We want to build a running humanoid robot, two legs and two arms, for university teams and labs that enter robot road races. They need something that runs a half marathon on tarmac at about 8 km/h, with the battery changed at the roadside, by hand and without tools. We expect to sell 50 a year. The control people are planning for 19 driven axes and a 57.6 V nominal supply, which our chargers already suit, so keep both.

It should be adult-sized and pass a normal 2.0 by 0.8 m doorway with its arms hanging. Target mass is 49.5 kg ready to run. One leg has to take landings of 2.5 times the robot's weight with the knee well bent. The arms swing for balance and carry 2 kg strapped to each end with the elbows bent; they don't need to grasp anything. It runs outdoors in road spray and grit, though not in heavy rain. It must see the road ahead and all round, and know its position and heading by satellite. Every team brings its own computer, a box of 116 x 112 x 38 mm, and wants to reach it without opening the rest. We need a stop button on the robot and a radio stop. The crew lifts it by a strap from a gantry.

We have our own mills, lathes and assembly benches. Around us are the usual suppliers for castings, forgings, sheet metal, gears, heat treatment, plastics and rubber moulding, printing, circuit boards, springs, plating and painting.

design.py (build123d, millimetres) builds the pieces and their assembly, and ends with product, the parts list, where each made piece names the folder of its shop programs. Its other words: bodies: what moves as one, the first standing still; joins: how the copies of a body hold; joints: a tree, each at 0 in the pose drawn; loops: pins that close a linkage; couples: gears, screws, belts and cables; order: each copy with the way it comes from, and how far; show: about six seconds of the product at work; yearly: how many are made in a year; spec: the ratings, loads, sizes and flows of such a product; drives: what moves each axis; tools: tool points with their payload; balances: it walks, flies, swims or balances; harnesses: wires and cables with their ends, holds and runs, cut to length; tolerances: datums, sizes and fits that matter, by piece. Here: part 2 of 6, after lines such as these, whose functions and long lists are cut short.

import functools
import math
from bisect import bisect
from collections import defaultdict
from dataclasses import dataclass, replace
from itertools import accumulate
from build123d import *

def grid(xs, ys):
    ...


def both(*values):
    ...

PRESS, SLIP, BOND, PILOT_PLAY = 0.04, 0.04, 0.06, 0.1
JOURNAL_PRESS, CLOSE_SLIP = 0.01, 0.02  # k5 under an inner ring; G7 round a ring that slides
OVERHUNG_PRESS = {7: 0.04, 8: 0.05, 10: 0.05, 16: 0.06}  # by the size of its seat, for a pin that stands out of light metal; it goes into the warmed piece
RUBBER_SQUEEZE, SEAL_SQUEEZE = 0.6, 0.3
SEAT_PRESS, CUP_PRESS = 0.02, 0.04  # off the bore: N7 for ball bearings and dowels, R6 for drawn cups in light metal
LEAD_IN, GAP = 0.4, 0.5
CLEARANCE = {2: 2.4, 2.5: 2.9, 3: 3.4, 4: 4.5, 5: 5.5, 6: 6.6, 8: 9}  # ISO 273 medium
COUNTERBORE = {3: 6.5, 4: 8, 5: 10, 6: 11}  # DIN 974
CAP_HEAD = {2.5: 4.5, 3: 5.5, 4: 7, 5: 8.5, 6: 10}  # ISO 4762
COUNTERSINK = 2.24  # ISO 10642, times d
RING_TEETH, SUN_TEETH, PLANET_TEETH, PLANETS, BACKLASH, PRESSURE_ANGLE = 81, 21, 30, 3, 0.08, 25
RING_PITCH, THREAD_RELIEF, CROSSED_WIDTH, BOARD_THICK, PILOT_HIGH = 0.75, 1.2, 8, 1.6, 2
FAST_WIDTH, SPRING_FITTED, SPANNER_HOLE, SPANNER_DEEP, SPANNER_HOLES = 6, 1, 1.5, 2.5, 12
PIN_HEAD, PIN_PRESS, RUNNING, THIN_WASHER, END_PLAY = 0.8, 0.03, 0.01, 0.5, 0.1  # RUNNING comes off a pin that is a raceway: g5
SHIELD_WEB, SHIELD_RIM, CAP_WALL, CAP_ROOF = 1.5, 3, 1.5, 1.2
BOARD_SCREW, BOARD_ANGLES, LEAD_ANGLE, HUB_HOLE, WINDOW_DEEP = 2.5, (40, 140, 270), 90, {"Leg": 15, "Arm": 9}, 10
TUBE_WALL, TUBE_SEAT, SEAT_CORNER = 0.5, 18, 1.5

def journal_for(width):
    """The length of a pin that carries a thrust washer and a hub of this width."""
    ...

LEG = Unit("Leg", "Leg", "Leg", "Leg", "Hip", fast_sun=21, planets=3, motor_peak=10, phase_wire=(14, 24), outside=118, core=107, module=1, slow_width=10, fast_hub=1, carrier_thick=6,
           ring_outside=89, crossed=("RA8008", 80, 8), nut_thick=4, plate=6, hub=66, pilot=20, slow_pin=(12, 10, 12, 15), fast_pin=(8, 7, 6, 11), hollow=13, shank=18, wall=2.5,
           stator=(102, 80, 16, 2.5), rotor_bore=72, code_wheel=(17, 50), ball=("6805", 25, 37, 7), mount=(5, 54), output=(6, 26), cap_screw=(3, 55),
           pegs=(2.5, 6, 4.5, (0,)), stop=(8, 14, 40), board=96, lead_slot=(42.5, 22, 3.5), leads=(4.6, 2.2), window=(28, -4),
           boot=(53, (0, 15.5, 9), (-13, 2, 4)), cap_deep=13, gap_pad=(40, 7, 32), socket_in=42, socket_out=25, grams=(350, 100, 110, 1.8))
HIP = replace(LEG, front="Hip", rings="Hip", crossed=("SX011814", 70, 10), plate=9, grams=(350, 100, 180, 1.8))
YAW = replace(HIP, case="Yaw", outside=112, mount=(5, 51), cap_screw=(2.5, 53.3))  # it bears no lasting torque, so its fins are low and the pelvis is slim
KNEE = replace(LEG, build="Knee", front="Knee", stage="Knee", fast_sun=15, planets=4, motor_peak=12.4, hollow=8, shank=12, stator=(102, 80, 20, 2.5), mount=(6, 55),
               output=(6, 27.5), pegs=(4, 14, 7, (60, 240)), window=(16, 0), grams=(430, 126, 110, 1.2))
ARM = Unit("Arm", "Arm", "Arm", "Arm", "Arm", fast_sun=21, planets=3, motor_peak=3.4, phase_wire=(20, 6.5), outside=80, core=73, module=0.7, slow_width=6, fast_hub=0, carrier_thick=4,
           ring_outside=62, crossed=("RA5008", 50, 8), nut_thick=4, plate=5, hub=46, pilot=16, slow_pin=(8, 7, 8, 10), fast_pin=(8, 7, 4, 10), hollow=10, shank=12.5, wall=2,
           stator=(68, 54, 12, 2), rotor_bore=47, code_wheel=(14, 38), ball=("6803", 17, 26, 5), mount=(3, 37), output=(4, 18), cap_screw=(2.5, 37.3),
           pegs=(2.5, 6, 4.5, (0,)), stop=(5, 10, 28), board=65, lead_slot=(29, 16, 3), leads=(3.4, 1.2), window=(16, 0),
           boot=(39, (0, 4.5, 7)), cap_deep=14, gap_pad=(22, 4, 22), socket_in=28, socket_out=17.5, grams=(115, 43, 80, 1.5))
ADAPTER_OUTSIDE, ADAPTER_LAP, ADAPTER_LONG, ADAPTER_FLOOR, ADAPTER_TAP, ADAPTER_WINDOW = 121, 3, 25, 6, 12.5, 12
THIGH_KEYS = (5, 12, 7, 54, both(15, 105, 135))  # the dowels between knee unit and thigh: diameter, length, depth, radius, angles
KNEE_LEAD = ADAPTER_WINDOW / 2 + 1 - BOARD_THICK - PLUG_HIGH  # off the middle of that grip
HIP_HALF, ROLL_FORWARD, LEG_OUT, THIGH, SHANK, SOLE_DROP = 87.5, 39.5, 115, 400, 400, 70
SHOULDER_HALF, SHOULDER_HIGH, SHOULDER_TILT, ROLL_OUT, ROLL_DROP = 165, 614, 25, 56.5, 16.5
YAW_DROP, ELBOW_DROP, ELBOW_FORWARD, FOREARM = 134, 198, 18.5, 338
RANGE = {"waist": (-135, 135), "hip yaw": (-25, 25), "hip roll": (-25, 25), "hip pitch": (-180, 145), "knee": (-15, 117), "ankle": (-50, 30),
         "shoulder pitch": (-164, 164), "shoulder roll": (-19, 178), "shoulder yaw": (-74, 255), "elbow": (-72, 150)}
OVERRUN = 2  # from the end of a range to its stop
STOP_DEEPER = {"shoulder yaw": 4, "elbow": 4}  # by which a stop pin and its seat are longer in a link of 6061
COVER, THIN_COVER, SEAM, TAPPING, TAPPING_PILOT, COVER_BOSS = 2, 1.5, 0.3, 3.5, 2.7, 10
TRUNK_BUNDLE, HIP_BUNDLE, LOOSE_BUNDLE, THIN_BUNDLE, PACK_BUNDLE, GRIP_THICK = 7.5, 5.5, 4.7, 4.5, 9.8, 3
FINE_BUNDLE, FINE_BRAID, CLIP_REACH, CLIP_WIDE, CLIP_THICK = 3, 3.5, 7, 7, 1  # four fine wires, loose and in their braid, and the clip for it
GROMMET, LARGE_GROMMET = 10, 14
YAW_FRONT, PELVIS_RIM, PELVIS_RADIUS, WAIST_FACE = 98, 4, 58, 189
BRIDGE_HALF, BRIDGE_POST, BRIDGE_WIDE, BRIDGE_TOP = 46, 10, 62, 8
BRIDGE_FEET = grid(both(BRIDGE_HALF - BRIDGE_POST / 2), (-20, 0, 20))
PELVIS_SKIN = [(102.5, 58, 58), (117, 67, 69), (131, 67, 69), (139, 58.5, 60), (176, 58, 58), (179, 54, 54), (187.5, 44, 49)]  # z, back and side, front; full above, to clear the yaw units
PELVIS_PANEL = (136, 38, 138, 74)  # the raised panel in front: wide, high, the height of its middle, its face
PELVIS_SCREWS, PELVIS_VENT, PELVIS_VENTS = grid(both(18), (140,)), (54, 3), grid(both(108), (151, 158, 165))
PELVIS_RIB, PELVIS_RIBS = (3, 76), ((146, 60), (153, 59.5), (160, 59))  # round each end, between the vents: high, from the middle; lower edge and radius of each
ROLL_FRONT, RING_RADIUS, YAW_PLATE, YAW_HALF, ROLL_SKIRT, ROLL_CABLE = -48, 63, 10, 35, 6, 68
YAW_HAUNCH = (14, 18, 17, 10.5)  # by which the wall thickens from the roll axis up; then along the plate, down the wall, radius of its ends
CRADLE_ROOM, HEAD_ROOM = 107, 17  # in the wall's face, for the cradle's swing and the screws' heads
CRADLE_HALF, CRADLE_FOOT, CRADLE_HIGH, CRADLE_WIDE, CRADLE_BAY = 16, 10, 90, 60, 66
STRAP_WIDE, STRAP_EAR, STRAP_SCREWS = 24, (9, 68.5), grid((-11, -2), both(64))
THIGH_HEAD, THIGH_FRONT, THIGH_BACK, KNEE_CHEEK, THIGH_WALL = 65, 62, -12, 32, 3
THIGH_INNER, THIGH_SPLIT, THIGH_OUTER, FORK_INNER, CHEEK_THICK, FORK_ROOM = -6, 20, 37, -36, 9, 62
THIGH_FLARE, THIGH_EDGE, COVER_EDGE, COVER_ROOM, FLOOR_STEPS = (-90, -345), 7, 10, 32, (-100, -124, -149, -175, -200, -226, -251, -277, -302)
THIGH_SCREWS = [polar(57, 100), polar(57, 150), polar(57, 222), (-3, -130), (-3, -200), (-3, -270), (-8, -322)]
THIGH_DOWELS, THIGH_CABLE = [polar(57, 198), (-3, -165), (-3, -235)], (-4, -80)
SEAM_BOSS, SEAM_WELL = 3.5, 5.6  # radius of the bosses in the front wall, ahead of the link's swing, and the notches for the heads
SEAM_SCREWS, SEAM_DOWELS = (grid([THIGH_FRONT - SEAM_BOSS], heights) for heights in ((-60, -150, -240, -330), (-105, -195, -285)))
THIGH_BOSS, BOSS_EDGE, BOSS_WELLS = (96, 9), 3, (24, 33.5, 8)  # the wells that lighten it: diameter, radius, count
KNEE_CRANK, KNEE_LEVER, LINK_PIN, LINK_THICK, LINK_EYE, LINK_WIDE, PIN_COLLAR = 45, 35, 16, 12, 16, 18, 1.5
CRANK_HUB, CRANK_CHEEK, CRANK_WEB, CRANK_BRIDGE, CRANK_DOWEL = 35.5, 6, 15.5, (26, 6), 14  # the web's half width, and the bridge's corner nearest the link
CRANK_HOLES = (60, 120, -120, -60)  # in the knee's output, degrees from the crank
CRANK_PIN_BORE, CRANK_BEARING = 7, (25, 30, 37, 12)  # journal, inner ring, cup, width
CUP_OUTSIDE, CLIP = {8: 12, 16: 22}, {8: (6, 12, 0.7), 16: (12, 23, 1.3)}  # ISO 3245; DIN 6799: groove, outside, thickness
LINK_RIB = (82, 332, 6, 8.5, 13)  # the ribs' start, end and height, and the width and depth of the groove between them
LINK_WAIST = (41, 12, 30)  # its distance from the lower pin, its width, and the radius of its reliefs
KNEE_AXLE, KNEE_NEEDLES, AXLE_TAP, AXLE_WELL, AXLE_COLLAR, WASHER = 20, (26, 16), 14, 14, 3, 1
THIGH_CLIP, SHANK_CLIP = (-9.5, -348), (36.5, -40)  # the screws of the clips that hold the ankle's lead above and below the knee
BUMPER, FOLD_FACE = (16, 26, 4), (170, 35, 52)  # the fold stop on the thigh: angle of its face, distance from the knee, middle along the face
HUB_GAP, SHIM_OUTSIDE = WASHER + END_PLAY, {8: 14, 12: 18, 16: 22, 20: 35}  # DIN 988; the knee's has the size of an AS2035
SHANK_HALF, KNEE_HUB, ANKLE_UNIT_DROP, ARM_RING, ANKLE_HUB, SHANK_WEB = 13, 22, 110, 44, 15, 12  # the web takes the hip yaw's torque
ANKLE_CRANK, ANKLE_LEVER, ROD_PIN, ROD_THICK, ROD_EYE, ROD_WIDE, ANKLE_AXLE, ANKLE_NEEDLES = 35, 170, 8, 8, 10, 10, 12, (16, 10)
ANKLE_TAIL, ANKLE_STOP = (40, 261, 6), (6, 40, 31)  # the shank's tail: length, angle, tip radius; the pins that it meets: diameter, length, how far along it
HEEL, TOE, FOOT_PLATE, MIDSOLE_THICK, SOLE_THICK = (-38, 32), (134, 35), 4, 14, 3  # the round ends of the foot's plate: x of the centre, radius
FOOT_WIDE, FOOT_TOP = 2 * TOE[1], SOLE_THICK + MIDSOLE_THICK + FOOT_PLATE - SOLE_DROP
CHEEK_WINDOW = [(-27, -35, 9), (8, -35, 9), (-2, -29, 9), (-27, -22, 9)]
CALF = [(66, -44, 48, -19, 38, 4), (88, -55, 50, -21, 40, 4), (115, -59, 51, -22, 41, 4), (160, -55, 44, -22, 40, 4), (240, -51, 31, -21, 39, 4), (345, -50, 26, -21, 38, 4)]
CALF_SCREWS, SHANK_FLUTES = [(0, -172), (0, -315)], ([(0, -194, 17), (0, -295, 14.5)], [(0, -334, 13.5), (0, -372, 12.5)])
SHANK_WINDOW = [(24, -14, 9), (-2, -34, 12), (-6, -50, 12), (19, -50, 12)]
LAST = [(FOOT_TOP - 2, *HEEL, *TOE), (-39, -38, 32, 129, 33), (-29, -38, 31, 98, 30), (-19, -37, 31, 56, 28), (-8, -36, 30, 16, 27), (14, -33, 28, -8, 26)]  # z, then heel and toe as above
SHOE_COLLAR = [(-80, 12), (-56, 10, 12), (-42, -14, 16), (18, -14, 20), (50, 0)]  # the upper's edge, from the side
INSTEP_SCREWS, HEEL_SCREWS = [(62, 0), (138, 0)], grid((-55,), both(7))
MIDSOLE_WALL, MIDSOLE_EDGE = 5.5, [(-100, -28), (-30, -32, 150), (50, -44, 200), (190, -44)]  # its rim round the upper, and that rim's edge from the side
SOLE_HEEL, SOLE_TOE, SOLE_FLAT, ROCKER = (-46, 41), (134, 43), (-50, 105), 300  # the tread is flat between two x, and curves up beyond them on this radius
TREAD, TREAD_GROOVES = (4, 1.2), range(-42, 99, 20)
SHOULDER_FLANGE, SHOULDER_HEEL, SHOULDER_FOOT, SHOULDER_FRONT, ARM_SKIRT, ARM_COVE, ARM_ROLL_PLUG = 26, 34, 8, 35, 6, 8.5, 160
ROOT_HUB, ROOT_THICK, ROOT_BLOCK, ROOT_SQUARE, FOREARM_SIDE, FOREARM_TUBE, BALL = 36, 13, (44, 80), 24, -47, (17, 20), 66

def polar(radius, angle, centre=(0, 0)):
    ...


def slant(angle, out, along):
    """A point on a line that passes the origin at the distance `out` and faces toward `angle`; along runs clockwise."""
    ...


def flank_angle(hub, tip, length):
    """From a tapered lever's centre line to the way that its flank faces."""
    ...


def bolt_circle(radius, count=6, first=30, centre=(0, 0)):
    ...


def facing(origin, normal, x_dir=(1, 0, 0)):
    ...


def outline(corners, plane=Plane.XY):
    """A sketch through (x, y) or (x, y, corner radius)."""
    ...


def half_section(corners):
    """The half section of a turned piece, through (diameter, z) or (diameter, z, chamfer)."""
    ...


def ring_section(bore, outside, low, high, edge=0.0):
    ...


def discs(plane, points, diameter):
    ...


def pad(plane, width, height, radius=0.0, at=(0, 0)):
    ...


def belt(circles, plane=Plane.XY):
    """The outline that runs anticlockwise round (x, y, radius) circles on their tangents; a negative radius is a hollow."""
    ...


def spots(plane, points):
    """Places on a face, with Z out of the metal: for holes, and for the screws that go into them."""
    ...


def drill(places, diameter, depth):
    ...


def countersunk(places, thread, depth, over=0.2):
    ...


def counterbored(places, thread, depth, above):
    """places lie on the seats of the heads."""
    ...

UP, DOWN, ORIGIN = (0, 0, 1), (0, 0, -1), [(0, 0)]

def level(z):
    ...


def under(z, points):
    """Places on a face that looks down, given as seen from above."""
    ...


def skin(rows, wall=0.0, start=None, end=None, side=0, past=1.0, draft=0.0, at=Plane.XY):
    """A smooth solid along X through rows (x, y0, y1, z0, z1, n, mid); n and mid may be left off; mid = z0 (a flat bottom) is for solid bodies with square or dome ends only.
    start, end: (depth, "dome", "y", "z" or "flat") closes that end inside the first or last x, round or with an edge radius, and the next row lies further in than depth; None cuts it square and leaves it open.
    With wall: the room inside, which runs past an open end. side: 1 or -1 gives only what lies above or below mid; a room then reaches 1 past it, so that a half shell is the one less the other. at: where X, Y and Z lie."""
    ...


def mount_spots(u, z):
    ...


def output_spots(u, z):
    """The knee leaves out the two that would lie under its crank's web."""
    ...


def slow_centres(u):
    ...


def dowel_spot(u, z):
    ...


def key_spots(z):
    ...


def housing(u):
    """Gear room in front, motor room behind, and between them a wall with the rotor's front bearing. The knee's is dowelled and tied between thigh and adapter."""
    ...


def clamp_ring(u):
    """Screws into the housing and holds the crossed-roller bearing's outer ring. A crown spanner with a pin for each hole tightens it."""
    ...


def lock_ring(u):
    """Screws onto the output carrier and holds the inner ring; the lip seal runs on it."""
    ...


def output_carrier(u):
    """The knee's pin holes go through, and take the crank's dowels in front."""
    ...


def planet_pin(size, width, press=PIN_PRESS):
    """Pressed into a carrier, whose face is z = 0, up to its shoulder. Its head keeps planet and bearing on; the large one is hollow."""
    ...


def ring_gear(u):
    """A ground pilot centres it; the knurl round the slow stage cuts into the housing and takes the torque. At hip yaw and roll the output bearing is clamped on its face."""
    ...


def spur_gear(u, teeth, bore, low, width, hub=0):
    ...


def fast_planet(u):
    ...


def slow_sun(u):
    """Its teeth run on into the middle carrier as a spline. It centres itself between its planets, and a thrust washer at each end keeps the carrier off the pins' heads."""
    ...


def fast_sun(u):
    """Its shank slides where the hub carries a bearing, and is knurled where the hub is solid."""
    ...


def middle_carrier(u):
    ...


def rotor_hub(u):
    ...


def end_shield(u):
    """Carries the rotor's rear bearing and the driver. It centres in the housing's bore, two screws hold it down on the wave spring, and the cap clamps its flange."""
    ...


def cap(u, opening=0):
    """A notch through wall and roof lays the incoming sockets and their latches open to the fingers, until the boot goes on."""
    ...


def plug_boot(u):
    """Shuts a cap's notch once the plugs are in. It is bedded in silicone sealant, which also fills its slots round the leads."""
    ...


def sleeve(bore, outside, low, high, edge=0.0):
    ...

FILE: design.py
def cable_tube(u):
    """Turns with the output and carries its encoder magnet; where a cable passes, it keeps it off the gears. It clears the slow sun by three times the sun's float."""
    return sleeve(u.tube - 2 * TUBE_WALL, u.tube - SLIP, u.z_board + 1, u.z_carrier + TUBE_SEAT)


def stator(u):
    outside, bore, stack, winding = u.stator
    with BuildPart() as piece:
        revolve(ring_section(bore, outside - BOND, u.z_stack, u.z_stack + stack))
        with BuildSketch(level(u.z_stack - winding)):
            with PolarLocations((outside + bore) / 4 - 0.5, 24, LEAD_ANGLE):
                Rectangle((outside - bore) / 2 - 3, bore / 8.5)
        extrude(amount=stack + 2 * winding)
    return piece.part


def magnet_ring(u):
    return sleeve(u.rotor_bore, u.stator[1] - 1, u.z_stack, u.z_stack + u.stator[2], 0.3)


def gap_pad(u):
    """Leads the heat of the bridges into the end shield. It is drawn as squeezed."""
    long, wide, off = u.gap_pad
    with BuildPart() as piece:
        extrude(pad(Plane.XY, long, wide, at=(0, off)), SHIELD_RIM)
    return piece.part


def wave_spring(u):
    return sleeve(u.ball[2] - 4, u.ball[2] - 1, -SPRING_FITTED, 0)


def rotor_encoder_magnet(u):
    """A ring with as many poles as the rotor, on a dished hub. Its chip lies under the rim, far outside the output's magnet, and its own field dies within a pole's width."""
    bore, outside = u.code_wheel
    with BuildPart() as piece:
        revolve(half_section([(bore, 2.5), (bore + 4, 2.5), (bore + 4, -GAP), (outside, -GAP), (outside, -2), (outside - 10, -2), (outside - 10, -1), (bore, -1)]))
    return piece.part


def output_encoder_magnet(u):
    return sleeve(u.tube, u.hollow + 5, u.z_board + 1, u.z_board + 3)


def driver_bush(u):
    """Keeps the twisting cable off the edge of the driver's hole."""
    hole, top = u.hollow + 2 + SLIP, BOARD_THICK + 1
    with BuildPart() as piece:
        revolve(half_section([(u.hollow - 1, 0, 0.3), (hole, 0), (hole, BOARD_THICK), (hole + 1.5, BOARD_THICK), (hole + 1.5, top), (u.hollow - 1, top, 1)]))
    return piece.part


def crossed_ring(u, outer):
    """One ring of the bearing; the rollers are drawn as a vee on the inner ring"""
    race, middle = u.bearing_bore + u.crossed[2] + (SLIP if outer else -SLIP), (u.z_bearing + u.z_nut) / 2
    seat = u.bearing_outside if outer else u.bearing_bore
    with BuildPart() as piece:
        revolve(half_section([(seat, u.z_bearing, GAP), (race, u.z_bearing), (race, middle - 2), (race + 4, middle), (race, middle + 2), (race, u.z_nut), (seat, u.z_nut, GAP)]))
    return piece.part


def ball_ring(size, outer):
    """Balls, cage and seals are drawn as part of the outer ring"""
    _, bore, outside, width = size
    race = bore + 0.32 * (outside - bore)
    return sleeve(race + PILOT_PLAY, outside, 0, width, 0.3) if outer else sleeve(bore, race, 0, width, 0.3)


def lip_seal(u):
    """Drawn free. Seal makers turn this slim section to order."""
    shaft, seat = u.bearing_bore + 5 - SEAL_SQUEEZE, u.bearing_outside - 6 + SEAL_SQUEEZE
    with BuildPart() as piece:
        revolve(half_section([(d, u.z_front - deep) for d, deep in ((seat, 0.5), (seat, 3.5), (seat - 2, 3.5), (seat - 2, 1.5), (shaft + 1, 3), (shaft, 2.5), (shaft + 1.5, 0.5))]))
    return piece.part


def screw(kind, d, length):
    """ISO 4762 cap, ISO 7380 button or ISO 10642 countersunk screw, or a pan-head screw that forms its own thread."""
    head = {"ISO4762": [(d, 0), (CAP_HEAD.get(d), 0), (CAP_HEAD.get(d), d, 0.1 * d), (0, d)],
            "ISO7380": [(d, 0), (1.9 * d, 0), (1.9 * d, 0.1 * d), (1.5 * d, 0.35 * d), (0.8 * d, 0.55 * d), (0, 0.55 * d)],
            "TAPPING": [(d, 0), (1.9 * d, 0), (1.9 * d, 0.75 * d, 0.3 * d), (0, 0.75 * d)],
            "ISO10642": [(d, (1 - COUNTERSINK) * d / 2), (COUNTERSINK * d, 0), (0, 0)]}[kind]
    with BuildPart() as piece:
        revolve(half_section([(0, -length), (d, -length, 0.12 * d), *head]))
        with BuildSketch(level(head[-1][1])):
            RegularPolygon((0.4 if kind == "ISO4762" else 0.3) * d, 6, major_radius=False)
        extrude(amount=-0.4 * d, mode=Mode.SUBTRACT)
    return piece.part


def needle_ring(bore, outside, width):
    return sleeve(bore + SLIP, outside, 0, width)


def rubber_bush(bundle, hole, length):
    return sleeve(bundle, hole + RUBBER_SQUEEZE, 0, length)


def dowel(d, length):
    return sleeve(0, d, 0, length, d / 10)


def driver(u):
    """Its holes are for the cable, the screws, the motor's leads and the pegs of the Micro-Fit sockets."""
    mouths = {ARM: (u.socket_in, -u.socket_out), KNEE: (u.socket_in,), LEG: ()}[u]
    with BuildPart() as piece:
        extrude(discs(Plane.XY, ORIGIN, u.board), BOARD_THICK)
        split(bisect_by=facing((0, -u.board_flat, 0), (0, 1, 0)))  # the leads are guided into their holes from here
        drill([Pos(0, 0, BOARD_THICK)], u.hollow + 2, BOARD_THICK)
        drill(spots(level(BOARD_THICK), [polar(u.board_circle, -a) for a in BOARD_ANGLES]), 2.7, BOARD_THICK)
        drill(spots(level(BOARD_THICK), [(k * u.leads[0], -u.lead_slot[0]) for k in (-1, 0, 1)]), u.leads[1], BOARD_THICK)
        for mouth in mouths:
            drill([Pos(mouth - 4.6, 0, BOARD_THICK)], 3, BOARD_THICK)
    return piece.part


def make_leg_housing():
    return housing(LEG)


def make_leg_clamp_ring():
    return clamp_ring(LEG)


def make_leg_lock_ring():
    return lock_ring(LEG)


def make_leg_output_carrier():
    return output_carrier(LEG)


def make_leg_ring_gear():
    return ring_gear(LEG)


def make_leg_slow_sun():
    return slow_sun(LEG)


def make_leg_rotor_hub():
    return rotor_hub(LEG)


def make_leg_end_shield():
    return end_shield(LEG)


def make_leg_cap():
    return cap(LEG)


def make_waist_cap():
    return cap(LEG, LEG.hollow + 2)


def make_leg_cable_tube():
    return cable_tube(LEG)


def make_leg_driver():
    return driver(LEG)


def make_hip_housing():
    return housing(HIP)


def make_hip_clamp_ring():
    return clamp_ring(HIP)


def make_hip_lock_ring():
    return lock_ring(HIP)


def make_hip_output_carrier():
    return output_carrier(HIP)


def make_hip_ring_gear():
    return ring_gear(HIP)


def make_yaw_housing():
    return housing(YAW)


def make_yaw_end_shield():
    return end_shield(YAW)


def make_yaw_cap():
    return cap(YAW)


def make_leg_plug_boot():
    return plug_boot(LEG)


def make_arm_plug_boot():
    return plug_boot(ARM)


def make_arm_housing():
    return housing(ARM)


def make_arm_clamp_ring():
    return clamp_ring(ARM)


def make_arm_lock_ring():
    return lock_ring(ARM)


def make_arm_output_carrier():
    return output_carrier(ARM)


def make_arm_ring_gear():
    return ring_gear(ARM)


def make_arm_slow_sun():
    return slow_sun(ARM)


def make_arm_rotor_hub():
    return rotor_hub(ARM)


def make_arm_end_shield():
    return end_shield(ARM)


def make_arm_cap():
    return cap(ARM)


def make_arm_cable_tube():
    return cable_tube(ARM)


def make_arm_driver():
    return driver(ARM)


def make_knee_housing():
    return housing(KNEE)


def make_knee_output_carrier():
    return output_carrier(KNEE)


def make_knee_slow_sun():
    return slow_sun(KNEE)


def make_knee_rotor_hub():
    return rotor_hub(KNEE)


def make_knee_end_shield():
    return end_shield(KNEE)


def make_knee_cable_tube():
    return cable_tube(KNEE)


def make_knee_driver():
    return driver(KNEE)


def make_leg_planet():
    return spur_gear(LEG, PLANET_TEETH, LEG.slow_pin[3], 0, LEG.slow_width)


def make_leg_slow_pin():
    return planet_pin(LEG.slow_pin, LEG.slow_width, LEG.slow_press)


def make_leg_fast_pin():
    return planet_pin(LEG.fast_pin, LEG.fast_long)


def make_arm_slow_pin():
    return planet_pin(ARM.slow_pin, ARM.slow_width, ARM.slow_press)


def make_arm_fast_pin():
    return planet_pin(ARM.fast_pin, ARM.fast_long)


def make_hip_planet():
    return fast_planet(LEG)


def make_hip_fast_sun():
    return fast_sun(LEG)


def make_hip_middle_carrier():
    return middle_carrier(LEG)


def make_knee_planet():
    return fast_planet(KNEE)


def make_knee_fast_sun():
    return fast_sun(KNEE)


def make_knee_middle_carrier():
    return middle_carrier(KNEE)


def make_arm_planet():
    return fast_planet(ARM)


def make_arm_fast_sun():
    return fast_sun(ARM)


def make_arm_middle_carrier():
    return middle_carrier(ARM)


# ---------------------------------------------------------------- seats of the units, in the left links' own frames

X, Y, BACK, IN = (1, 0, 0), (0, 1, 0), (-1, 0, 0), (0, -1, 0)


def seat(origin, out, window):
    return facing(origin, out, window).location


def side_plane(y):
    """Sketches on it are drawn in X and Z."""
    return Plane.XZ.offset(-y)


def on_side(y, points, side=1):
    """Places on a face that looks along +Y, or with side -1 along -Y; points are (x, z)."""
    return [seat((x, y, z), (0, side, 0), X) for x, z in points]


def on_front(x, points, side=1):
    """Places on a face that looks along +X, or with side -1 along -X; points are (y, z)."""
    return [seat((x, y, z), (side, 0, 0), (0, side, 0)) for y, z in points]


def within(place, places):
    return [place * p for p in places]


def unit_seat(u, place, depth, stop=None):
    """The recess that centres a housing, the opening for its output, and the holes for its six screws. Where a leg hangs on it, its corner is round."""
    radius, corner = u.outside / 2 + PILOT_PLAY, [SEAT_CORNER] if u.overhung else []
    recess = outline([(0, u.z_front), (radius, u.z_front, *corner), (radius, u.z_front - depth), (0, u.z_front - depth)], Plane.XZ)
    revolve(place * recess, Axis.Z.located(place), mode=Mode.SUBTRACT)
    drill([place * Pos(0, 0, u.z_plate)], u.hub + 2, u.plate)
    countersunk(within(place, mount_spots(u, u.z_plate)), u.mount[0], u.plate)
    if stop:
        extrude(stop_slot(u, place * Pos(0, 0, u.z_front), stop), u.plate, Plane(place).z_dir, mode=Mode.SUBTRACT)


def output_seat(u, place, thick, grip, stop=None):
    """Pilot bore, dowel hole and bolt circle of a link that is thick where it lies on an output; the heads bear at grip."""
    top = u.z_output + thick
    drill([place * Pos(0, 0, top)], u.pilot, thick)
    drill([place * dowel_spot(u, top)], u.output[0] + PILOT_PLAY, thick)
    drill(within(place, output_spots(u, top)), CLEARANCE[u.output[0]], thick)
    if grip < thick:
        drill(within(place, output_spots(u, top)), COUNTERBORE[u.output[0]], thick - grip)
    if stop:
        drill([place * stop_spot(u, stop)], u.stop[0] - SEAT_PRESS, thick if thick < 2 * u.stop_seat else stop_depth(u, stop))


def stop_slot(u, place, kind):
    """Widens the opening in a unit's seat as far as the next link's stop pin may swing."""
    (pin, _, radius), (low, high), centre = u.stop, RANGE[kind], STOPS[kind][1]
    half, outer = (high - low) / 2 + OVERRUN + math.degrees(math.asin(pin / 2 / radius)), radius + pin / 2 + 1
    with BuildSketch(Plane(place)) as sketch:
        with BuildLine():
            rim = CenterArc((0, 0), outer, centre - half, 2 * half)
            Polyline(rim @ 1, (0, 0), rim @ 0)
        make_face()
        fillet(sketch.vertices().sort_by_distance((0, 0, 0))[1:], pin / 2 + GAP)
    return sketch.sketch


def stop_depth(u, kind):
    return u.stop_seat + STOP_DEEPER.get(kind, 0)


def stop_spot(u, kind):
    """The mouth of a stop pin's hole, on a link that lies on an output."""
    return under(u.z_output, [polar(u.stop[2], STOPS[kind][0])])[0]


def other_hand(shape):
    with BuildPart() as piece:
        mirror(shape, about=Plane.XZ)
    return piece.part


MIDDLE = {kind: sum(ends) / 2 for kind, ends in RANGE.items()}
# End stops: the pin's angle on the output, and the angle of the middle of its swing on the seat
STOPS = {"waist": (90, 90), "hip yaw": (180, 90), "hip roll": (90, 180), "hip pitch": (270 - MIDDLE["hip pitch"], 180), "shoulder pitch": (270, 0),
         "shoulder roll": (0, 270 - SHOULDER_TILT - ARM_ROLL_PLUG + MIDDLE["shoulder roll"]), "shoulder yaw": (180 + MIDDLE["shoulder yaw"], 180), "elbow": (0, 270 - MIDDLE["elbow"])}
PITCH_FRONT = CRADLE_HALF - LEG.plate
KNEE_FRONT = PITCH_FRONT + LEG.z_output + ADAPTER_LONG - KNEE.z_rear - LEG_OUT
ANKLE_FRONT = ARM.plate - SHANK_HALF
KNEE_PIN, ANKLE_PIN = polar(KNEE_CRANK, 90 - KNEE_LEVER), polar(ANKLE_CRANK, ANKLE_LEVER)
WAIST_SEAT = seat((0, 0, WAIST_FACE + LEG.z_output), DOWN, Y)
YAW_SEAT = seat((0, 0, YAW_FRONT + HIP.z_front), DOWN, IN)
YAW_OUTPUT = seat((0, 0, YAW_FRONT + HIP.z_front), DOWN, X)
ROLL_SEAT = seat((ROLL_FRONT - HIP.z_front, 0, 0), X, UP)
ROLL_OUTPUT = seat((ROLL_FRONT - HIP.z_front - ROLL_FORWARD, 0, 0), X, IN)
PITCH_SEAT = seat((0, PITCH_FRONT, 0), Y, BACK)
PITCH_WAY_OUT = {"Left": ((14.3, IN), (140, X)), "Right": ((12.3, IN), (70, X), (2, IN), (70, X))}  # the right drum has to pass the left: its pilot clears the ring first, then its dowel
PITCH_OUTPUT = seat((0, PITCH_FRONT - LEG_OUT, 0), Y, DOWN)
KNEE_SEAT = seat((0, KNEE_FRONT, 0), Y, DOWN)
KNEE_OUTPUT = seat((0, KNEE_FRONT, 0), Y, (KNEE_PIN[0], 0, KNEE_PIN[1]))
ANKLE_SEAT = seat((0, ANKLE_FRONT, -ANKLE_UNIT_DROP), IN, UP)
ANKLE_OUTPUT = seat((0, ANKLE_FRONT, 0), IN, (ANKLE_PIN[0], 0, ANKLE_PIN[1]))


# ---------------------------------------------------------------- rubber discs that grip a cable where it leaves a hollow shaft

def cable_grip(bundle, hole):
    return rubber_bush(bundle - RUBBER_SQUEEZE, hole, GRIP_THICK)


def make_waist_cable_grip():
    return cable_grip(TRUNK_BUNDLE, LEG.pilot)


def make_hip_cable_grip():
    return cable_grip(LOOSE_BUNDLE, LEG.pilot)


def make_leg_driver_cable_grip():
    return cable_grip(LOOSE_BUNDLE, LEG.hollow + 2)


def make_arm_driver_cable_grip():
    return cable_grip(FINE_BUNDLE, ARM.hollow + 2)


def make_knee_cable_grip():
    """Shuts the knee adapter's window round the ankle's lead."""
    with BuildPart() as piece:
        extrude(pad(Plane.XY, KNEE.window[0] + RUBBER_SQUEEZE, ADAPTER_WINDOW + RUBBER_SQUEEZE, 2.8), GRIP_THICK)
        drill([Pos(0, KNEE_LEAD, GRIP_THICK)], FINE_BUNDLE, GRIP_THICK)
    return piece.part


def make_cable_clip():
    """A P-clip, about its screw. The lead runs along Y; its two leaves are drawn as one"""
    radius = FINE_BRAID / 2 + CLIP_THICK
    with BuildPart() as piece:
        extrude(pad(Plane.XY, CLIP_REACH + CLIP_WIDE / 2, CLIP_WIDE, at=(CLIP_REACH / 2 - CLIP_WIDE / 4, 0)), 2 * CLIP_THICK)
        extrude(discs(Plane.XZ, [(CLIP_REACH, radius)], 2 * radius), CLIP_WIDE / 2, both=True)
        extrude(discs(Plane.XZ, [(CLIP_REACH, radius)], FINE_BRAID), CLIP_WIDE, both=True, mode=Mode.SUBTRACT)
        drill([Pos(0, 0, 2 * CLIP_THICK)], CLEARANCE[3], 2 * CLIP_THICK)
    return piece.part


def make_arm_cable_grip():
    return cable_grip(FINE_BUNDLE, ARM.pilot)

# ---------------------------------------------------------------- pelvis and hips

def make_pelvis_plate():
    low = YAW_FRONT - HIP.plate
    with BuildPart() as piece:
        extrude(belt([(0, y, PELVIS_RADIUS) for y in both(HIP_HALF)], level(low)), HIP.plate + PELVIS_RIM, UP)
        for y in both(HIP_HALF):
            unit_seat(YAW, Pos(0, y, 0) * YAW_SEAT, PELVIS_RIM, "hip yaw")
        countersunk(under(low, BRIDGE_FEET), 6, HIP.plate + PELVIS_RIM)
        drill(under(low, ORIGIN), 42, HIP.plate + PELVIS_RIM)
    return piece.part


def make_waist_bridge():
    """Stands between the two yaw units and carries the waist's output."""
    low, inner, roof = YAW_FRONT + PELVIS_RIM, BRIDGE_HALF - BRIDGE_POST, WAIST_FACE - BRIDGE_TOP
    half, top = [(inner, roof, 5.5), (inner, low), (BRIDGE_HALF, low)], [(BRIDGE_HALF, WAIST_FACE, 1), (-BRIDGE_HALF, WAIST_FACE, 12)]
    with BuildPart() as piece:
        extrude(outline(half + top + [(-c[0], *c[1:]) for c in half[::-1]], Plane.XZ), BRIDGE_WIDE / 2, both=True)
        output_seat(LEG, WAIST_SEAT, BRIDGE_TOP, BRIDGE_TOP)
        drill([WAIST_SEAT * stop_spot(LEG, "waist")], LEG.stop[0] - SEAT_PRESS, LEG.stop_seat)
        drill(on_front(BRIDGE_HALF, grid((0,), (134, 162))), 24, 2 * BRIDGE_HALF)
        drill(under(low, BRIDGE_FEET), 6, 17)
        for side in (1, -1):
            drill(on_front(side * BRIDGE_HALF, PELVIS_SCREWS, side), 3, BRIDGE_POST)
    return piece.part


def pelvis_section(z, back, front):
    return pad(level(z), back + front, 2 * (HIP_HALF + back), back - GAP, ((front - back) / 2, 0))


def pelvis_form(inset):
    """A ridge runs round it, with a raised panel in front; above and below, it draws in."""
    (wide, high, z, face), top = PELVIS_PANEL, PELVIS_SKIN[-1][0]
    with BuildPart() as form:
        extrude(pad(Plane.YZ, wide - 2 * inset, high - 2 * inset, 12 - inset, (0, z)), face - inset)
        fillet(form.faces().sort_by(Axis.X)[-1].edges(), 4 - inset)
        loft([pelvis_section(z - inset * (z == top), back - inset, front - inset) for z, back, front in PELVIS_SKIN], ruled=True)
    return form.part


def screw_wells(places, outer, depth=60):
    """Hollow bosses from a cover's skin down to the places where M3 screws hold it."""
    for place in places:
        add(outer & Solid.make_cylinder(COVER_BOSS / 2, depth, Plane(place)))
    counterbored([p * Pos(0, 0, COVER) for p in places], 3, COVER, depth)


def pelvis_cover(side):
    outer, (high, start) = pelvis_form(0), PELVIS_RIB
    with BuildPart() as piece:
        for z, radius in PELVIS_RIBS:
            extrude(pelvis_section(z, radius, radius), high)
        extrude(pad(Plane.XY, 2 * HIP_HALF, 2 * start), WAIST_FACE, mode=Mode.SUBTRACT)
        add(outer)
        add(pelvis_form(THIN_COVER), mode=Mode.SUBTRACT)
        extrude(pad(level(WAIST_FACE), 2 * BRIDGE_HALF + 1, BRIDGE_WIDE + 1, 1), -BRIDGE_TOP, mode=Mode.SUBTRACT)
        for at in PELVIS_VENTS:
            extrude(pad(Plane.YZ, *PELVIS_VENT, 1.4, at), side * HIP_HALF, mode=Mode.SUBTRACT)
        split(bisect_by=facing((side * SEAM, 0, 0), (side, 0, 0), Y))
        screw_wells(on_front(side * BRIDGE_HALF, PELVIS_SCREWS, side), outer)
    return piece.part


def make_pelvis_front_cover():
    return pelvis_cover(1)


def make_pelvis_rear_cover():
    return pelvis_cover(-1)


def make_yaw_bracket():
    """The whole leg hangs on it: the wall thickens as the moment grows, and a haunch of the plate's full width joins the two."""
    top, face, (taper, long, high, radius) = YAW_FRONT + HIP.z_front - HIP.z_output, ROLL_FRONT + HIP.plate, YAW_HAUNCH
    soffit, back = top - YAW_PLATE, ROLL_FRONT - ROLL_SKIRT
    with BuildPart() as piece:
        extrude(belt([(0, 0, RING_RADIUS), (YAW_HALF, top - 4, 4), (-YAW_HALF, top - 4, 4)], Plane.YZ.offset(back)), face + taper - back, X)
        with BuildSketch(level(top)):
            Circle(YAW_HALF)
            Rectangle(-face - taper, 2 * YAW_HALF, align=(Align.MAX, Align.CENTER))
        extrude(amount=-top / 2)
        extrude(outline([(face, -top), (face, HEAD_ROOM / 2), (face + taper, soffit - high, radius), (face + taper + long, soffit, radius), (top, soffit), (top, -top)], Plane.XZ),
                RING_RADIUS + 1, both=True, mode=Mode.SUBTRACT)
        with BuildSketch(Plane.YZ.offset(face)):
            Circle(CRADLE_ROOM / 2)
            for angle in (60, 120):
                SlotOverall(HIP.outside + 3, HEAD_ROOM, angle)
        extrude(amount=taper, mode=Mode.SUBTRACT)
        unit_seat(HIP, ROLL_SEAT, ROLL_SKIRT, "hip roll")
        output_seat(HIP, YAW_OUTPUT, top / 2, 6, "hip yaw")
        drill(on_front(0, [(0, ROLL_CABLE)]), GROMMET, -back)
    return piece.part


def make_hip_cradle():
    """The black ring round the pitch drum. A bay behind the drum takes the screw heads and the cable."""
    foot = ROLL_FRONT - HIP.z_front + HIP.z_output - ROLL_FORWARD
    bay, corner, (ear, tip) = foot + CRADLE_FOOT, CRADLE_HIGH / 2, STRAP_EAR
    with BuildPart() as piece:
        extrude(belt([(0, 0, RING_RADIUS), (foot + 3, corner, 3), (foot + 3, -corner, 3)], Plane.XZ), CRADLE_HALF, both=True)
        extrude(pad(Plane.YZ.offset(foot), CRADLE_WIDE, CRADLE_BAY - 16), CRADLE_FOOT)
        extrude(outline([(0, tip), (-ear, tip, 8), (-4 * ear, corner + 9), (-4 * ear, -corner - 9), (-ear, -tip, 8), (0, -tip)], side_plane(-CRADLE_HALF)), STRAP_WIDE, Y)
        extrude(pad(side_plane(-CRADLE_HALF), 2 * tip, 2 * tip, at=(tip, 0)), STRAP_WIDE, Y, mode=Mode.SUBTRACT)
        extrude(pad(side_plane(PITCH_FRONT), 40, CRADLE_BAY + 10, 6.5, (bay + 20, 0)), 2 * CRADLE_HALF + 20, IN, mode=Mode.SUBTRACT)
        unit_seat(LEG, PITCH_SEAT, 2 * CRADLE_HALF, "hip pitch")
        output_seat(HIP, ROLL_OUTPUT, CRADLE_FOOT, CRADLE_FOOT)
        drill(on_front(foot, grid((0,), both(LEG.stop[2])), -1), LEG.stop[0] - SEAT_PRESS, LEG.stop_seat)  # the stop pin takes the lower one, on either side
        drill(on_front(0, STRAP_SCREWS), 4, 11)
    return piece.part


def make_hip_strap():
    """The ring's front half: four screws draw it onto the drum."""
    (ear, tip), plane = STRAP_EAR, side_plane(-CRADLE_HALF)
    with BuildPart() as piece:
        extrude(belt([(0, 0, RING_RADIUS), (ear - 3, tip - 4, 4), (-ear, tip - 4, 4), (-ear, 4 - tip, 4), (ear - 3, 4 - tip, 4)], plane), STRAP_WIDE - SEAM, Y)
        extrude(discs(plane, ORIGIN, LEG.outside), STRAP_WIDE, Y, mode=Mode.SUBTRACT)
        split(bisect_by=Plane.YZ.offset(GAP))
        counterbored(on_front(ear, STRAP_SCREWS), 4, ear, 3 * ear)
    return piece.part


# ---------------------------------------------------------------- thigh

def thigh_outline(y, inset=0.0):
    """Seen from the side: the head round the crank, the beam round the link, the cheek round the knee."""
    circles = [(0, 0, THIGH_HEAD), (THIGH_BACK - 60, -104, -60), (THIGH_BACK - 150, -282, -150), (0, -THIGH, KNEE_CHEEK),
               (THIGH_FRONT - 50, -THIGH + 22, 50), (THIGH_FRONT + 200, -64, -200)]
    return belt([(x, z, r - inset) for x, z, r in circles], side_plane(y))


def thigh_room(y, inset=THIGH_WALL, below=THIGH_HEAD, block=None):
    """The pocket, from the height `below` down, with the bosses that stand in it."""
    with BuildSketch(side_plane(y)) as sketch:
        add(side_plane(0).to_local_coords(thigh_outline(0, inset)))
        for x, z in THIGH_SCREWS + THIGH_DOWELS:
            outward = Vector(x, z).normalized() * 25 if z > -THIGH_HEAD else Vector(-25, 0)
            add(belt([(x, z, 5), (x + outward.X, z + outward.Y, 7)]), mode=Mode.SUBTRACT)
        for x, z in SEAM_SCREWS + SEAM_DOWELS:
            add(belt([(x, z, SEAM_BOSS), (x + 25, z, 7)]), mode=Mode.SUBTRACT)
        if block:
            add(Pos(0, -THIGH) * block, mode=Mode.SUBTRACT)
        with Locations((0, below)):
            Rectangle(4 * THIGH_HEAD, 2 * THIGH, align=(Align.CENTER, Align.MIN), mode=Mode.SUBTRACT)
        offset(amount=-5.5)
        offset(amount=5.5)
    return sketch.sketch


KNEE_ENDS = RANGE["knee"][0] - OVERRUN / 2, RANGE["knee"][1] + OVERRUN / 2  # where the shank meets its bumpers
STRAIGHT_FACE = 90 - KNEE_LEVER + flank_angle(KNEE_HUB, LINK_EYE, KNEE_CRANK) - KNEE_ENDS[0]  # the way that the lever's flank then looks
# Of each bumper: the way that it looks, and the middle of its seat on the thigh, from the knee
BUMPERS = [(FOLD_FACE[0], slant(FOLD_FACE[0], FOLD_FACE[1] - BUMPER[2], FOLD_FACE[2])), (STRAIGHT_FACE + 180, slant(STRAIGHT_FACE, KNEE_HUB + BUMPER[2], KNEE_CRANK - BUMPER[0] / 2))]


def make_left_thigh_beam():
    """Bolted to the knee unit's face; it flares inward to the knee's inner cheek, on which the block for both bumpers stands."""
    (start, end), far, cheek = THIGH_FLARE, THIGH + 2 * KNEE_CHEEK, FORK_INNER + CHEEK_THICK
    front_view = [(THIGH_SPLIT, 2 * THIGH_HEAD), (THIGH_INNER, 2 * THIGH_HEAD), (THIGH_INNER, start, 150), (FORK_INNER, end, 150), (FORK_INNER, -far), (THIGH_SPLIT, -far)]
    knee = side_plane(cheek).shift_origin((0, cheek, -THIGH))
    fold = lambda out, along: slant(FOLD_FACE[0], FOLD_FACE[1] - BUMPER[2] + out, FOLD_FACE[2] + along)
    straight = lambda along: slant(STRAIGHT_FACE, KNEE_HUB + BUMPER[2], along)
    block = outline([(*fold(0, -11), 2), (*straight(27), 2), (*straight(50), 2), (THIGH_SCREWS[-1][0] + 4, THIGH_SCREWS[-1][1] + THIGH), fold(0, 30)])
    with BuildSketch(knee) as fork:
        Circle(FORK_ROOM)
        add(outline([fold(0, -10), fold(0, 24), fold(20, 24), fold(20, -10)]))
        add(block, mode=Mode.SUBTRACT)
        offset(amount=-5.5)
        offset(amount=5.5)
    with BuildPart() as piece:
        extrude(thigh_outline(THIGH_SPLIT), THIGH_SPLIT - FORK_INNER + 5, IN)
        extrude(outline(front_view, Plane.YZ), 2 * THIGH_HEAD, both=True, mode=Mode.INTERSECT)
        sides = [e for f in piece.faces() if abs(f.normal_at().Y) < 0.1 for e in f.edges()]
        fillet([e for f in piece.faces() if f.normal_at().Y < -0.9 for e in f.edges() if e in sides], THIGH_EDGE)
        extrude(thigh_room(KNEE_FRONT + LEG.plate, block=block), 60, Y, mode=Mode.SUBTRACT)
        for z in FLOOR_STEPS:
            floor = round(THIGH_INNER + (FORK_INNER - THIGH_INNER) * (z - start) / (end - start)) + THIGH_WALL
            extrude(thigh_room(max(floor, cheek), below=z, block=block), 60, Y, mode=Mode.SUBTRACT)
        extrude(fork.sketch, 60, Y, mode=Mode.SUBTRACT)
        extrude(discs(side_plane(SHANK_HALF), [(0, -THIGH)], 2 * FORK_ROOM + 12), 60, Y, mode=Mode.SUBTRACT)
        unit_seat(KNEE, KNEE_SEAT, KNEE_FRONT - THIGH_INNER)
        drill(on_side(FORK_INNER, [(0, -THIGH)], -1), KNEE_AXLE - 2, CHEEK_THICK)
        drill(on_side(THIGH_SPLIT, THIGH_SCREWS), 4, 12)
        drill(on_side(THIGH_SPLIT, THIGH_DOWELS), 5 - SEAT_PRESS, 7)
        drill(on_side(THIGH_SPLIT, SEAM_SCREWS), 3, 12)
        drill(on_side(THIGH_SPLIT, SEAM_DOWELS), 4 - SEAT_PRESS, 7)
        drill(on_side(SHANK_HALF, [THIGH_CLIP]), 3, 9)
        drill(within(KNEE_SEAT, key_spots(KNEE.z_plate)), THIGH_KEYS[0] + CLOSE_SLIP, KNEE.plate)
        drill(on_side(THIGH_SPLIT, [THIGH_CABLE]), GROMMET, 40)
    return piece.part


def make_left_thigh_cover():
    """Closes the beam to a box: both seams are screwed and dowelled. Its round boss holds the crank's outer bearing, and its foot is the knee's outer cheek."""
    (boss, proud), (_, _, cup, width) = THIGH_BOSS, CRANK_BEARING
    with BuildPart() as piece:
        extrude(thigh_outline(THIGH_SPLIT), THIGH_OUTER - THIGH_SPLIT, Y)
        fillet(piece.faces().sort_by(Axis.Y)[-1].edges(), COVER_EDGE)
        extrude(discs(side_plane(THIGH_OUTER), ORIGIN, boss), proud, Y)
        fillet(piece.faces().sort_by(Axis.Y)[-1].edges(), BOSS_EDGE)
        extrude(thigh_room(COVER_ROOM), 20, IN, mode=Mode.SUBTRACT)
        extrude(discs(side_plane(COVER_ROOM), [(0, -THIGH)], 2 * FORK_ROOM), 20, IN, mode=Mode.SUBTRACT)
        extrude(pad(side_plane(THIGH_OUTER - 2), 44, 310, 12, (27, -212)), 20, IN, mode=Mode.SUBTRACT)
        drill(on_side(COVER_ROOM, ORIGIN, -1), cup - CUP_PRESS, width + GAP)
        drill(on_side(COVER_ROOM, bolt_circle(BOSS_WELLS[1], BOSS_WELLS[2]), -1), BOSS_WELLS[0], width)
        drill(on_side(THIGH_OUTER, [(0, -THIGH)]), KNEE_AXLE + 3, 10)
        counterbored(on_side(THIGH_OUTER - 10, THIGH_SCREWS), 4, 10, 10)
        drill(on_side(THIGH_SPLIT, THIGH_DOWELS, -1), 5 + PILOT_PLAY, 7)
        drill(on_side(THIGH_OUTER, SEAM_SCREWS), CLEARANCE[3], THIGH_OUTER - THIGH_SPLIT)
        for x, z in SEAM_SCREWS:
            extrude(belt([(x, z, SEAM_WELL / 2), (THIGH_FRONT + 1, z, SEAM_WELL / 2)], side_plane(THIGH_OUTER)), 10, IN, mode=Mode.SUBTRACT)
        drill(on_side(THIGH_SPLIT, SEAM_DOWELS, -1), 4 + PILOT_PLAY, 8)
    return piece.part


def make_knee_bumper():
    with BuildPart() as piece:
        extrude(pad(Plane.XY, *BUMPER[:2], 2), BUMPER[2])
    return piece.part


def crank_screws(side):
    """Three of the output's four holes: the link lies over the fourth."""
    return spots(level(KNEE.z_output + CRANK_CHEEK), [polar(KNEE.output[1], side * a) for a in CRANK_HOLES[1:]])


def knee_crank(side):
    """A fork round the link's eye. Four dowels take the torque into the inner cheek; the outer one has a journal that runs in the thigh's cover."""
    u, (journal, _, _, width), (reach, off) = KNEE, CRANK_BEARING, CRANK_BRIDGE
    inner, top = u.z_output + CRANK_CHEEK, COVER_ROOM - KNEE_FRONT - GAP
    gap, far = journal_for(LINK_THICK) + THIN_WASHER, 2 * KNEE_CRANK
    with BuildPart() as piece:
        extrude(belt([(0, 0, CRANK_HUB), (KNEE_CRANK, 0, LINK_EYE)], level(u.z_output)), CRANK_CHEEK, UP)
        extrude(belt([(0, 0, CRANK_WEB), (KNEE_CRANK, 0, CRANK_WEB)], level(inner)), top - inner, UP)
        extrude(discs(level(top), ORIGIN, journal + PRESS), width + GAP)
        extrude(outline([(x, side * y) for x, y in ((-far, far), (-far, -off), (reach, -off), (reach, -far), (far, -far), (far, far))], level(inner)), gap, UP, mode=Mode.SUBTRACT)
        drill(under(u.z_output, ORIGIN), u.pilot + GAP, PILOT_HIGH + GAP)
        drill([Pos(0, 0, top + width + GAP)], journal - 9, width)
        drill(under(u.z_output, slow_centres(u)), u.slow_pin[1] + CLOSE_SLIP, CRANK_CHEEK)
        countersunk(crank_screws(side), u.output[0], CRANK_CHEEK)
        drill([Pos(KNEE_CRANK, 0, inner)], LINK_PIN + 2, CRANK_CHEEK)
        drill([Pos(KNEE_CRANK, 0, top)], LINK_PIN - 2, CRANK_CHEEK)
    return piece.part


def link_bar(length, thick, wide, eye, pin):
    """Two eyes for drawn-cup needle bearings, along X."""
    blend = 30
    along, out = math.sqrt((eye + blend + 0.2) ** 2 - (wide / 2 + blend) ** 2), wide / 2 + blend
    with BuildPart() as piece:
        extrude(belt([(0, 0, eye), (along, -out, -blend), (length - along, -out, -blend), (length, 0, eye), (length - along, out, -blend), (along, out, -blend)]), thick, UP)
        drill(spots(level(thick), [(0, 0), (length, 0)]), CUP_OUTSIDE[pin] - CUP_PRESS, thick)
    return piece.part


def link_pin(d, thick, seat_deep):
    """Pressed into a crank or lever up to its collar, whose outer face is z = 0. The link goes on afterwards, under a washer and a clip."""
    (groove, _, clip), washer, tight = CLIP[d], journal_for(thick), d + OVERHUNG_PRESS[d]
    low, land, collar, bore = -PIN_COLLAR - seat_deep, washer + clip + 0.05, SHIM_OUTSIDE[d] - 1, CRANK_PIN_BORE * (d == LINK_PIN)
    with BuildPart() as piece:
        revolve(half_section([(bore, low), (tight, low, LEAD_IN), (tight, -PIN_COLLAR), (collar, -PIN_COLLAR), (collar, 0), (d, 0), (d, washer),
                              (groove, washer), (groove, land), (d, land), (d, land + d / 8 + GAP, LEAD_IN), (bore, land + d / 8 + GAP)]))
    return piece.part


def clip(d):
    """DIN 6799, for a shaft of d. Its three prongs are drawn as one rim"""
    groove, outside, thick = CLIP[d]
    with BuildPart() as piece:
        revolve(ring_section(groove, outside, 0, thick))
        extrude(pad(Plane.XY, outside, 0.85 * groove, at=(outside / 2, 0)), thick, mode=Mode.SUBTRACT)
    return piece.part


def axle(d, cheek, span, head):
    """Its step is drawn against the inner cheek, z = 0, by a screw; its head lies in the outer cheek."""
    with BuildPart() as piece:
        revolve(half_section([(0, GAP - cheek), (d - 2 - SLIP, GAP - cheek, LEAD_IN), (d - 2 - SLIP, 0), (d, 0), (d, span + END_PLAY), (d + 3 - SLIP, span + END_PLAY),
                              (d + 3 - SLIP, span + head, LEAD_IN), (0, span + head)]))
        drill(under(GAP - cheek, ORIGIN), 5, AXLE_TAP)
    return piece.part


def make_axle_washer():
    return sleeve(5.3, 25, 0, 1.5)


def make_left_knee_crank():
    return knee_crank(1)


def make_right_knee_crank():
    return knee_crank(-1)


def make_knee_link():
    """It pulls while the knee bears weight; its channel section keeps it from buckling either way when the knee folds with full torque.
    The waist passes the knee's axle when the knee is folded."""
    (start, end, high, groove, deep), (above_pin, waist, relief) = LINK_RIB, LINK_WAIST
    with BuildPart() as piece:
        add(link_bar(THIGH, LINK_THICK, LINK_WIDE, LINK_EYE, LINK_PIN))
        extrude(pad(Plane.XY, end - start, LINK_WIDE, 4, ((start + end) / 2, 0)), high, DOWN)
        extrude(belt([(start + groove, 0, groove / 2), (end - groove, 0, groove / 2)], level(-high)), deep, UP, mode=Mode.SUBTRACT)
        extrude(discs(level(0), grid((THIGH - above_pin,), both(waist / 2 + relief)), 2 * relief), LINK_THICK, UP, mode=Mode.SUBTRACT)
    return piece.part


def crank_pin_steps():
    """Diameter, bottom and top of its three steps, from the inner cheek's face in the fork."""
    gap = journal_for(LINK_THICK) + THIN_WASHER
    return [(LINK_PIN + 2 + PRESS, -CRANK_CHEEK, 0), (LINK_PIN, 0, gap), (LINK_PIN - 2 + PRESS, gap, gap + CRANK_CHEEK - 1)]


def make_knee_link_pin():
    """Its small end, at -Z, goes through the link's bearing first; the raceway's shoulder stops on the outer cheek."""
    (large, back, _), (raceway, _, gap), (small, _, tip) = crank_pin_steps()
    with BuildPart() as piece:
        revolve(half_section([(CRANK_PIN_BORE, -tip), (small, -tip, LEAD_IN), (small, -gap), (raceway, -gap), (raceway, 0), (large, 0, LEAD_IN), (large, -back, LEAD_IN), (CRANK_PIN_BORE, -back)]))
    return piece.part


def make_knee_lever_pin():
    return link_pin(LINK_PIN, LINK_THICK, 2 * SHANK_HALF)


def make_knee_axle():
    """Its collar backs the whole outer thrust washer, and lies sunk in the shank, under the link's way."""
    cheek = FORK_INNER + CHEEK_THICK
    span, end = SHANK_HALF - AXLE_COLLAR - cheek, THIGH_OUTER - cheek
    with BuildPart() as piece:
        add(axle(KNEE_AXLE, CHEEK_THICK, span, end - span))
        extrude(discs(level(span + END_PLAY), ORIGIN, SHIM_OUTSIDE[KNEE_AXLE]), AXLE_COLLAR - END_PLAY)
        drill([Pos(0, 0, end)], AXLE_WELL, end - CHEEK_THICK)
    return piece.part


# ---------------------------------------------------------------- shank and foot

def make_left_shank():
    """A horn behind the knee meets the fold bumper, and a tail under the ankle swings between the foot's stop pins."""
    ring, head = (0, -ANKLE_UNIT_DROP, ARM_RING), [(*KNEE_PIN, LINK_EYE), (0, 0, KNEE_HUB)]
    (angle, out, along), (long, lean, tip), ankle = FOLD_FACE, ANKLE_TAIL, (0, -SHANK, ANKLE_HUB)
    horn = [(*slant(angle + KNEE_ENDS[1], out - 9, along - 11), -9), (*slant(angle + KNEE_ENDS[1], out + 5, along + 9), 5), (-42, -72, -9)]
    with BuildPart() as piece:
        extrude(belt([*head, *horn, ring, (-80, -180, -60), ankle, (*polar(long, lean, ankle), tip), ankle, (80, -180, -60), ring], Plane.XZ), SHANK_HALF, both=True)
        extrude(discs(Plane.XZ, ORIGIN, SHIM_OUTSIDE[KNEE_AXLE] + 2), -FORK_INNER - CHEEK_THICK - HUB_GAP, IN)
        unit_seat(ARM, ANKLE_SEAT, 2 * SHANK_HALF)
        for side in (1, -1):
            for flute in SHANK_FLUTES:
                extrude(belt(flute, side_plane(side * SHANK_WEB / 2)), SHANK_HALF, (0, side, 0), mode=Mode.SUBTRACT)
            drill(on_side(side * SHANK_HALF, CALF_SCREWS, side), 3, 9)
        extrude(belt(SHANK_WINDOW, Plane.XZ), 50, both=True, mode=Mode.SUBTRACT)
        for at, bore in (((0, 0), KNEE_NEEDLES[0] - CUP_PRESS), (KNEE_PIN, LINK_PIN), ((0, -SHANK), ANKLE_NEEDLES[0] - CUP_PRESS)):
            drill(on_side(SHANK_HALF, [at]), bore, 50)
        drill(on_side(SHANK_HALF, [KNEE_PIN]), SHIM_OUTSIDE[LINK_PIN], PIN_COLLAR - THIN_WASHER)
        drill(on_side(SHANK_HALF, ORIGIN), SHIM_OUTSIDE[KNEE_AXLE] + 2 * GAP, AXLE_COLLAR + HUB_GAP)
        drill(on_side(SHANK_HALF, [SHANK_CLIP]), 3, 9)
    return piece.part


@functools.cache
def calf_skin(wall):
    return skin(CALF, wall, at=Plane(origin=(0, 0, 0), x_dir=DOWN, z_dir=IN))


def calf_cover(side):
    with BuildPart() as piece:
        add(calf_skin(0))
        add(calf_skin(COVER), mode=Mode.SUBTRACT)
        split(bisect_by=facing((0, side * SEAM, 0), (0, side, 0)))
        screw_wells(on_side(side * SHANK_HALF, CALF_SCREWS, side), calf_skin(0))
        if side > 0:  # the ankle unit stands out for cooling
            extrude(belt([(0, -ANKLE_UNIT_DROP, ARM_RING + 1), (0, 0, ARM_RING + 1)], side_plane(-1)), 40, Y, mode=Mode.SUBTRACT)
            extrude(pad(side_plane(-1), 4 * ARM_RING, 2 * ANKLE_UNIT_DROP), 40, Y, mode=Mode.SUBTRACT)
    return piece.part


def make_left_outer_calf():
    return calf_cover(1)


def make_left_inner_calf():
    return calf_cover(-1)


def make_ankle_crank():
    with BuildPart() as piece:
        extrude(belt([(0, 0, ARM.hub / 2 + 1), (ANKLE_CRANK, 0, ROD_EYE)], level(ARM.z_output)), ROD_THICK, UP)
        output_seat(ARM, Location(), ROD_THICK, 3.5)
        drill([Pos(ANKLE_CRANK, 0, ARM.z_output + ROD_THICK)], ROD_PIN, ROD_THICK)
    return piece.part


def make_ankle_rod():
    return link_bar(SHANK - ANKLE_UNIT_DROP, ROD_THICK, ROD_WIDE, ROD_EYE, ROD_PIN)


def make_ankle_rod_pin():
    return link_pin(ROD_PIN, ROD_THICK, ROD_THICK)


def make_ankle_axle():
    return axle(ANKLE_AXLE, ROD_THICK, 2 * (SHANK_HALF + HUB_GAP), ROD_THICK)


def footprint(z, heel=HEEL, toe=TOE, more=0.0):
    return belt([(x, 0, radius + more) for x, radius in (heel, toe)], level(z))


def ankle_stops():
    """Where the two pins cross the foot."""
    (long, lean, tip), (pin, _, along), (low, high) = ANKLE_TAIL, ANKLE_STOP, RANGE["ankle"]
    return [slant(lean + end + side * (OVERRUN + flank_angle(ANKLE_HUB, tip, long)), ANKLE_HUB + pin / 2, side * along) for side, end in ((1, high), (-1, low))]


def make_foot():
    """Both cheeks have a lever eye, so one piece serves left and right."""
    cheek = [(0, 0, ANKLE_HUB), (*ANKLE_PIN, ROD_EYE), (-54, FOOT_TOP + 9, -9), (-56, FOOT_TOP - 1.5, 1.5), (124, FOOT_TOP - 2, 1.5), (58, 4, -38)]
    with BuildPart() as piece:
        extrude(footprint(FOOT_TOP), FOOT_PLATE, DOWN)
        for side in (1, -1):
            extrude(belt(cheek, side_plane(side * (SHANK_HALF + HUB_GAP))), ROD_THICK, (0, side, 0))
        extrude(belt(CHEEK_WINDOW, Plane.XZ), FOOT_WIDE, both=True, mode=Mode.SUBTRACT)
        drill(on_side(FOOT_WIDE / 2, ankle_stops()), ANKLE_STOP[0] - SEAT_PRESS, FOOT_WIDE)
        drill(on_side(FOOT_WIDE / 2, [ANKLE_PIN]), ROD_PIN, FOOT_WIDE)
        drill(on_side(FOOT_WIDE / 2, ORIGIN), ANKLE_AXLE - 2, FOOT_WIDE)
        drill(on_side(FOOT_WIDE / 2, ORIGIN), ANKLE_AXLE + 3, FOOT_WIDE / 2)
        drill(spots(level(FOOT_TOP), INSTEP_SCREWS + HEEL_SCREWS), 3, FOOT_PLATE)
    return piece.part

def under_rocker(lift):
    """All that lies under the tread's curve when that is lifted by so much."""
    (rear, front), z, radius = SOLE_FLAT, lift - SOLE_DROP, ROCKER - lift
    with BuildPart() as form:
        with BuildSketch(Plane.XZ):
            with BuildLine():
                heel, toe = CenterArc((rear, z + radius), radius, 250, 20), CenterArc((front, z + radius), radius, 270, 20)
                Line(heel @ 1, toe @ 0)
                Polyline(toe @ 1, ((toe @ 1).X, -2 * SOLE_DROP), ((heel @ 0).X, -2 * SOLE_DROP), heel @ 0)
            make_face()
        extrude(amount=FOOT_WIDE, both=True)
    return form.part


def make_sole():
    with BuildPart() as piece:
        extrude(footprint(FOOT_TOP, SOLE_HEEL, SOLE_TOE), SOLE_DROP, DOWN)
        add(under_rocker(SOLE_THICK), mode=Mode.INTERSECT)
        add(under_rocker(0), mode=Mode.SUBTRACT)
        for x in TREAD_GROOVES:
            extrude(pad(Plane.XZ, TREAD[0], 2 * TREAD[1], 0.8, (x, -SOLE_DROP)), FOOT_WIDE, both=True, mode=Mode.SUBTRACT)
    return piece.part


def make_midsole():
    """A foam cushion under the foot's plate, with a rim that cups the upper."""
    (rear, top), front = MIDSOLE_EDGE[0], MIDSOLE_EDGE[-1][0]
    with BuildPart() as piece:
        loft([footprint(-SOLE_DROP, SOLE_HEEL, SOLE_TOE), footprint(top, more=MIDSOLE_WALL + GAP)])
        loft([footprint(FOOT_TOP - FOOT_PLATE, more=SEAM), footprint(top + 1, more=SEAM + GAP)], mode=Mode.SUBTRACT)
        extrude(outline([*MIDSOLE_EDGE, (front, 0), (rear, 0)], Plane.XZ), FOOT_WIDE, both=True, mode=Mode.SUBTRACT)
        add(under_rocker(SOLE_THICK), mode=Mode.SUBTRACT)
    return piece.part


@functools.cache
def last_form(inset):
    with BuildPart() as form:
        loft([footprint(z - inset, ends[:2], ends[2:], -inset - GAP) for z, *ends in LAST])
    return form.part


def shoe_upper(side, holes):
    """The two halves meet under the ankle, and each is screwed to the foot's plate."""
    (rear, _), (front, _) = SHOE_COLLAR[0], SHOE_COLLAR[-1]
    with BuildPart() as piece:
        add(last_form(0))
        add(last_form(THIN_COVER), mode=Mode.SUBTRACT)
        split(bisect_by=level(FOOT_TOP))
        split(bisect_by=facing((side * SEAM, 0, 0), (side, 0, 0), Y))
        if side > 0:
            screw_wells(spots(level(FOOT_TOP), holes), last_form(0))
        else:
            add(extrude(footprint(FOOT_TOP, more=-THIN_COVER), COVER, UP, mode=Mode.PRIVATE) & extrude(pad(level(FOOT_TOP), 40, 2 * SHANK_HALF, 3, (holes[0][0] - 15, 0)), COVER, mode=Mode.PRIVATE))
            drill(spots(level(FOOT_TOP + COVER), holes), CLEARANCE[3], COVER)
        extrude(outline([*SHOE_COLLAR, (front, SOLE_DROP), (rear, SOLE_DROP)], Plane.XZ), FOOT_WIDE, both=True, mode=Mode.SUBTRACT)
    return piece.part


def make_instep():
    return shoe_upper(1, INSTEP_SCREWS)


def make_heel_cap():
    return shoe_upper(-1, HEEL_SCREWS)


# ---------------------------------------------------------------- arms

ARM_YAW_FRONT, TUBE_ENDS = -YAW_DROP - 9, (ROOT_BLOCK[0] + 4, FOREARM - BALL / 2 + 10)
SHOULDER_AXIS = Pos(0, SHOULDER_HALF, SHOULDER_HIGH) * Rot(SHOULDER_TILT, 0, 0)
SHOULDER_SEAT = SHOULDER_AXIS * seat((0, -ARM.z_output, 0), Y, DOWN)
SHOULDER_OUTPUT = seat((0, -ARM.z_output, 0), Y, BACK)
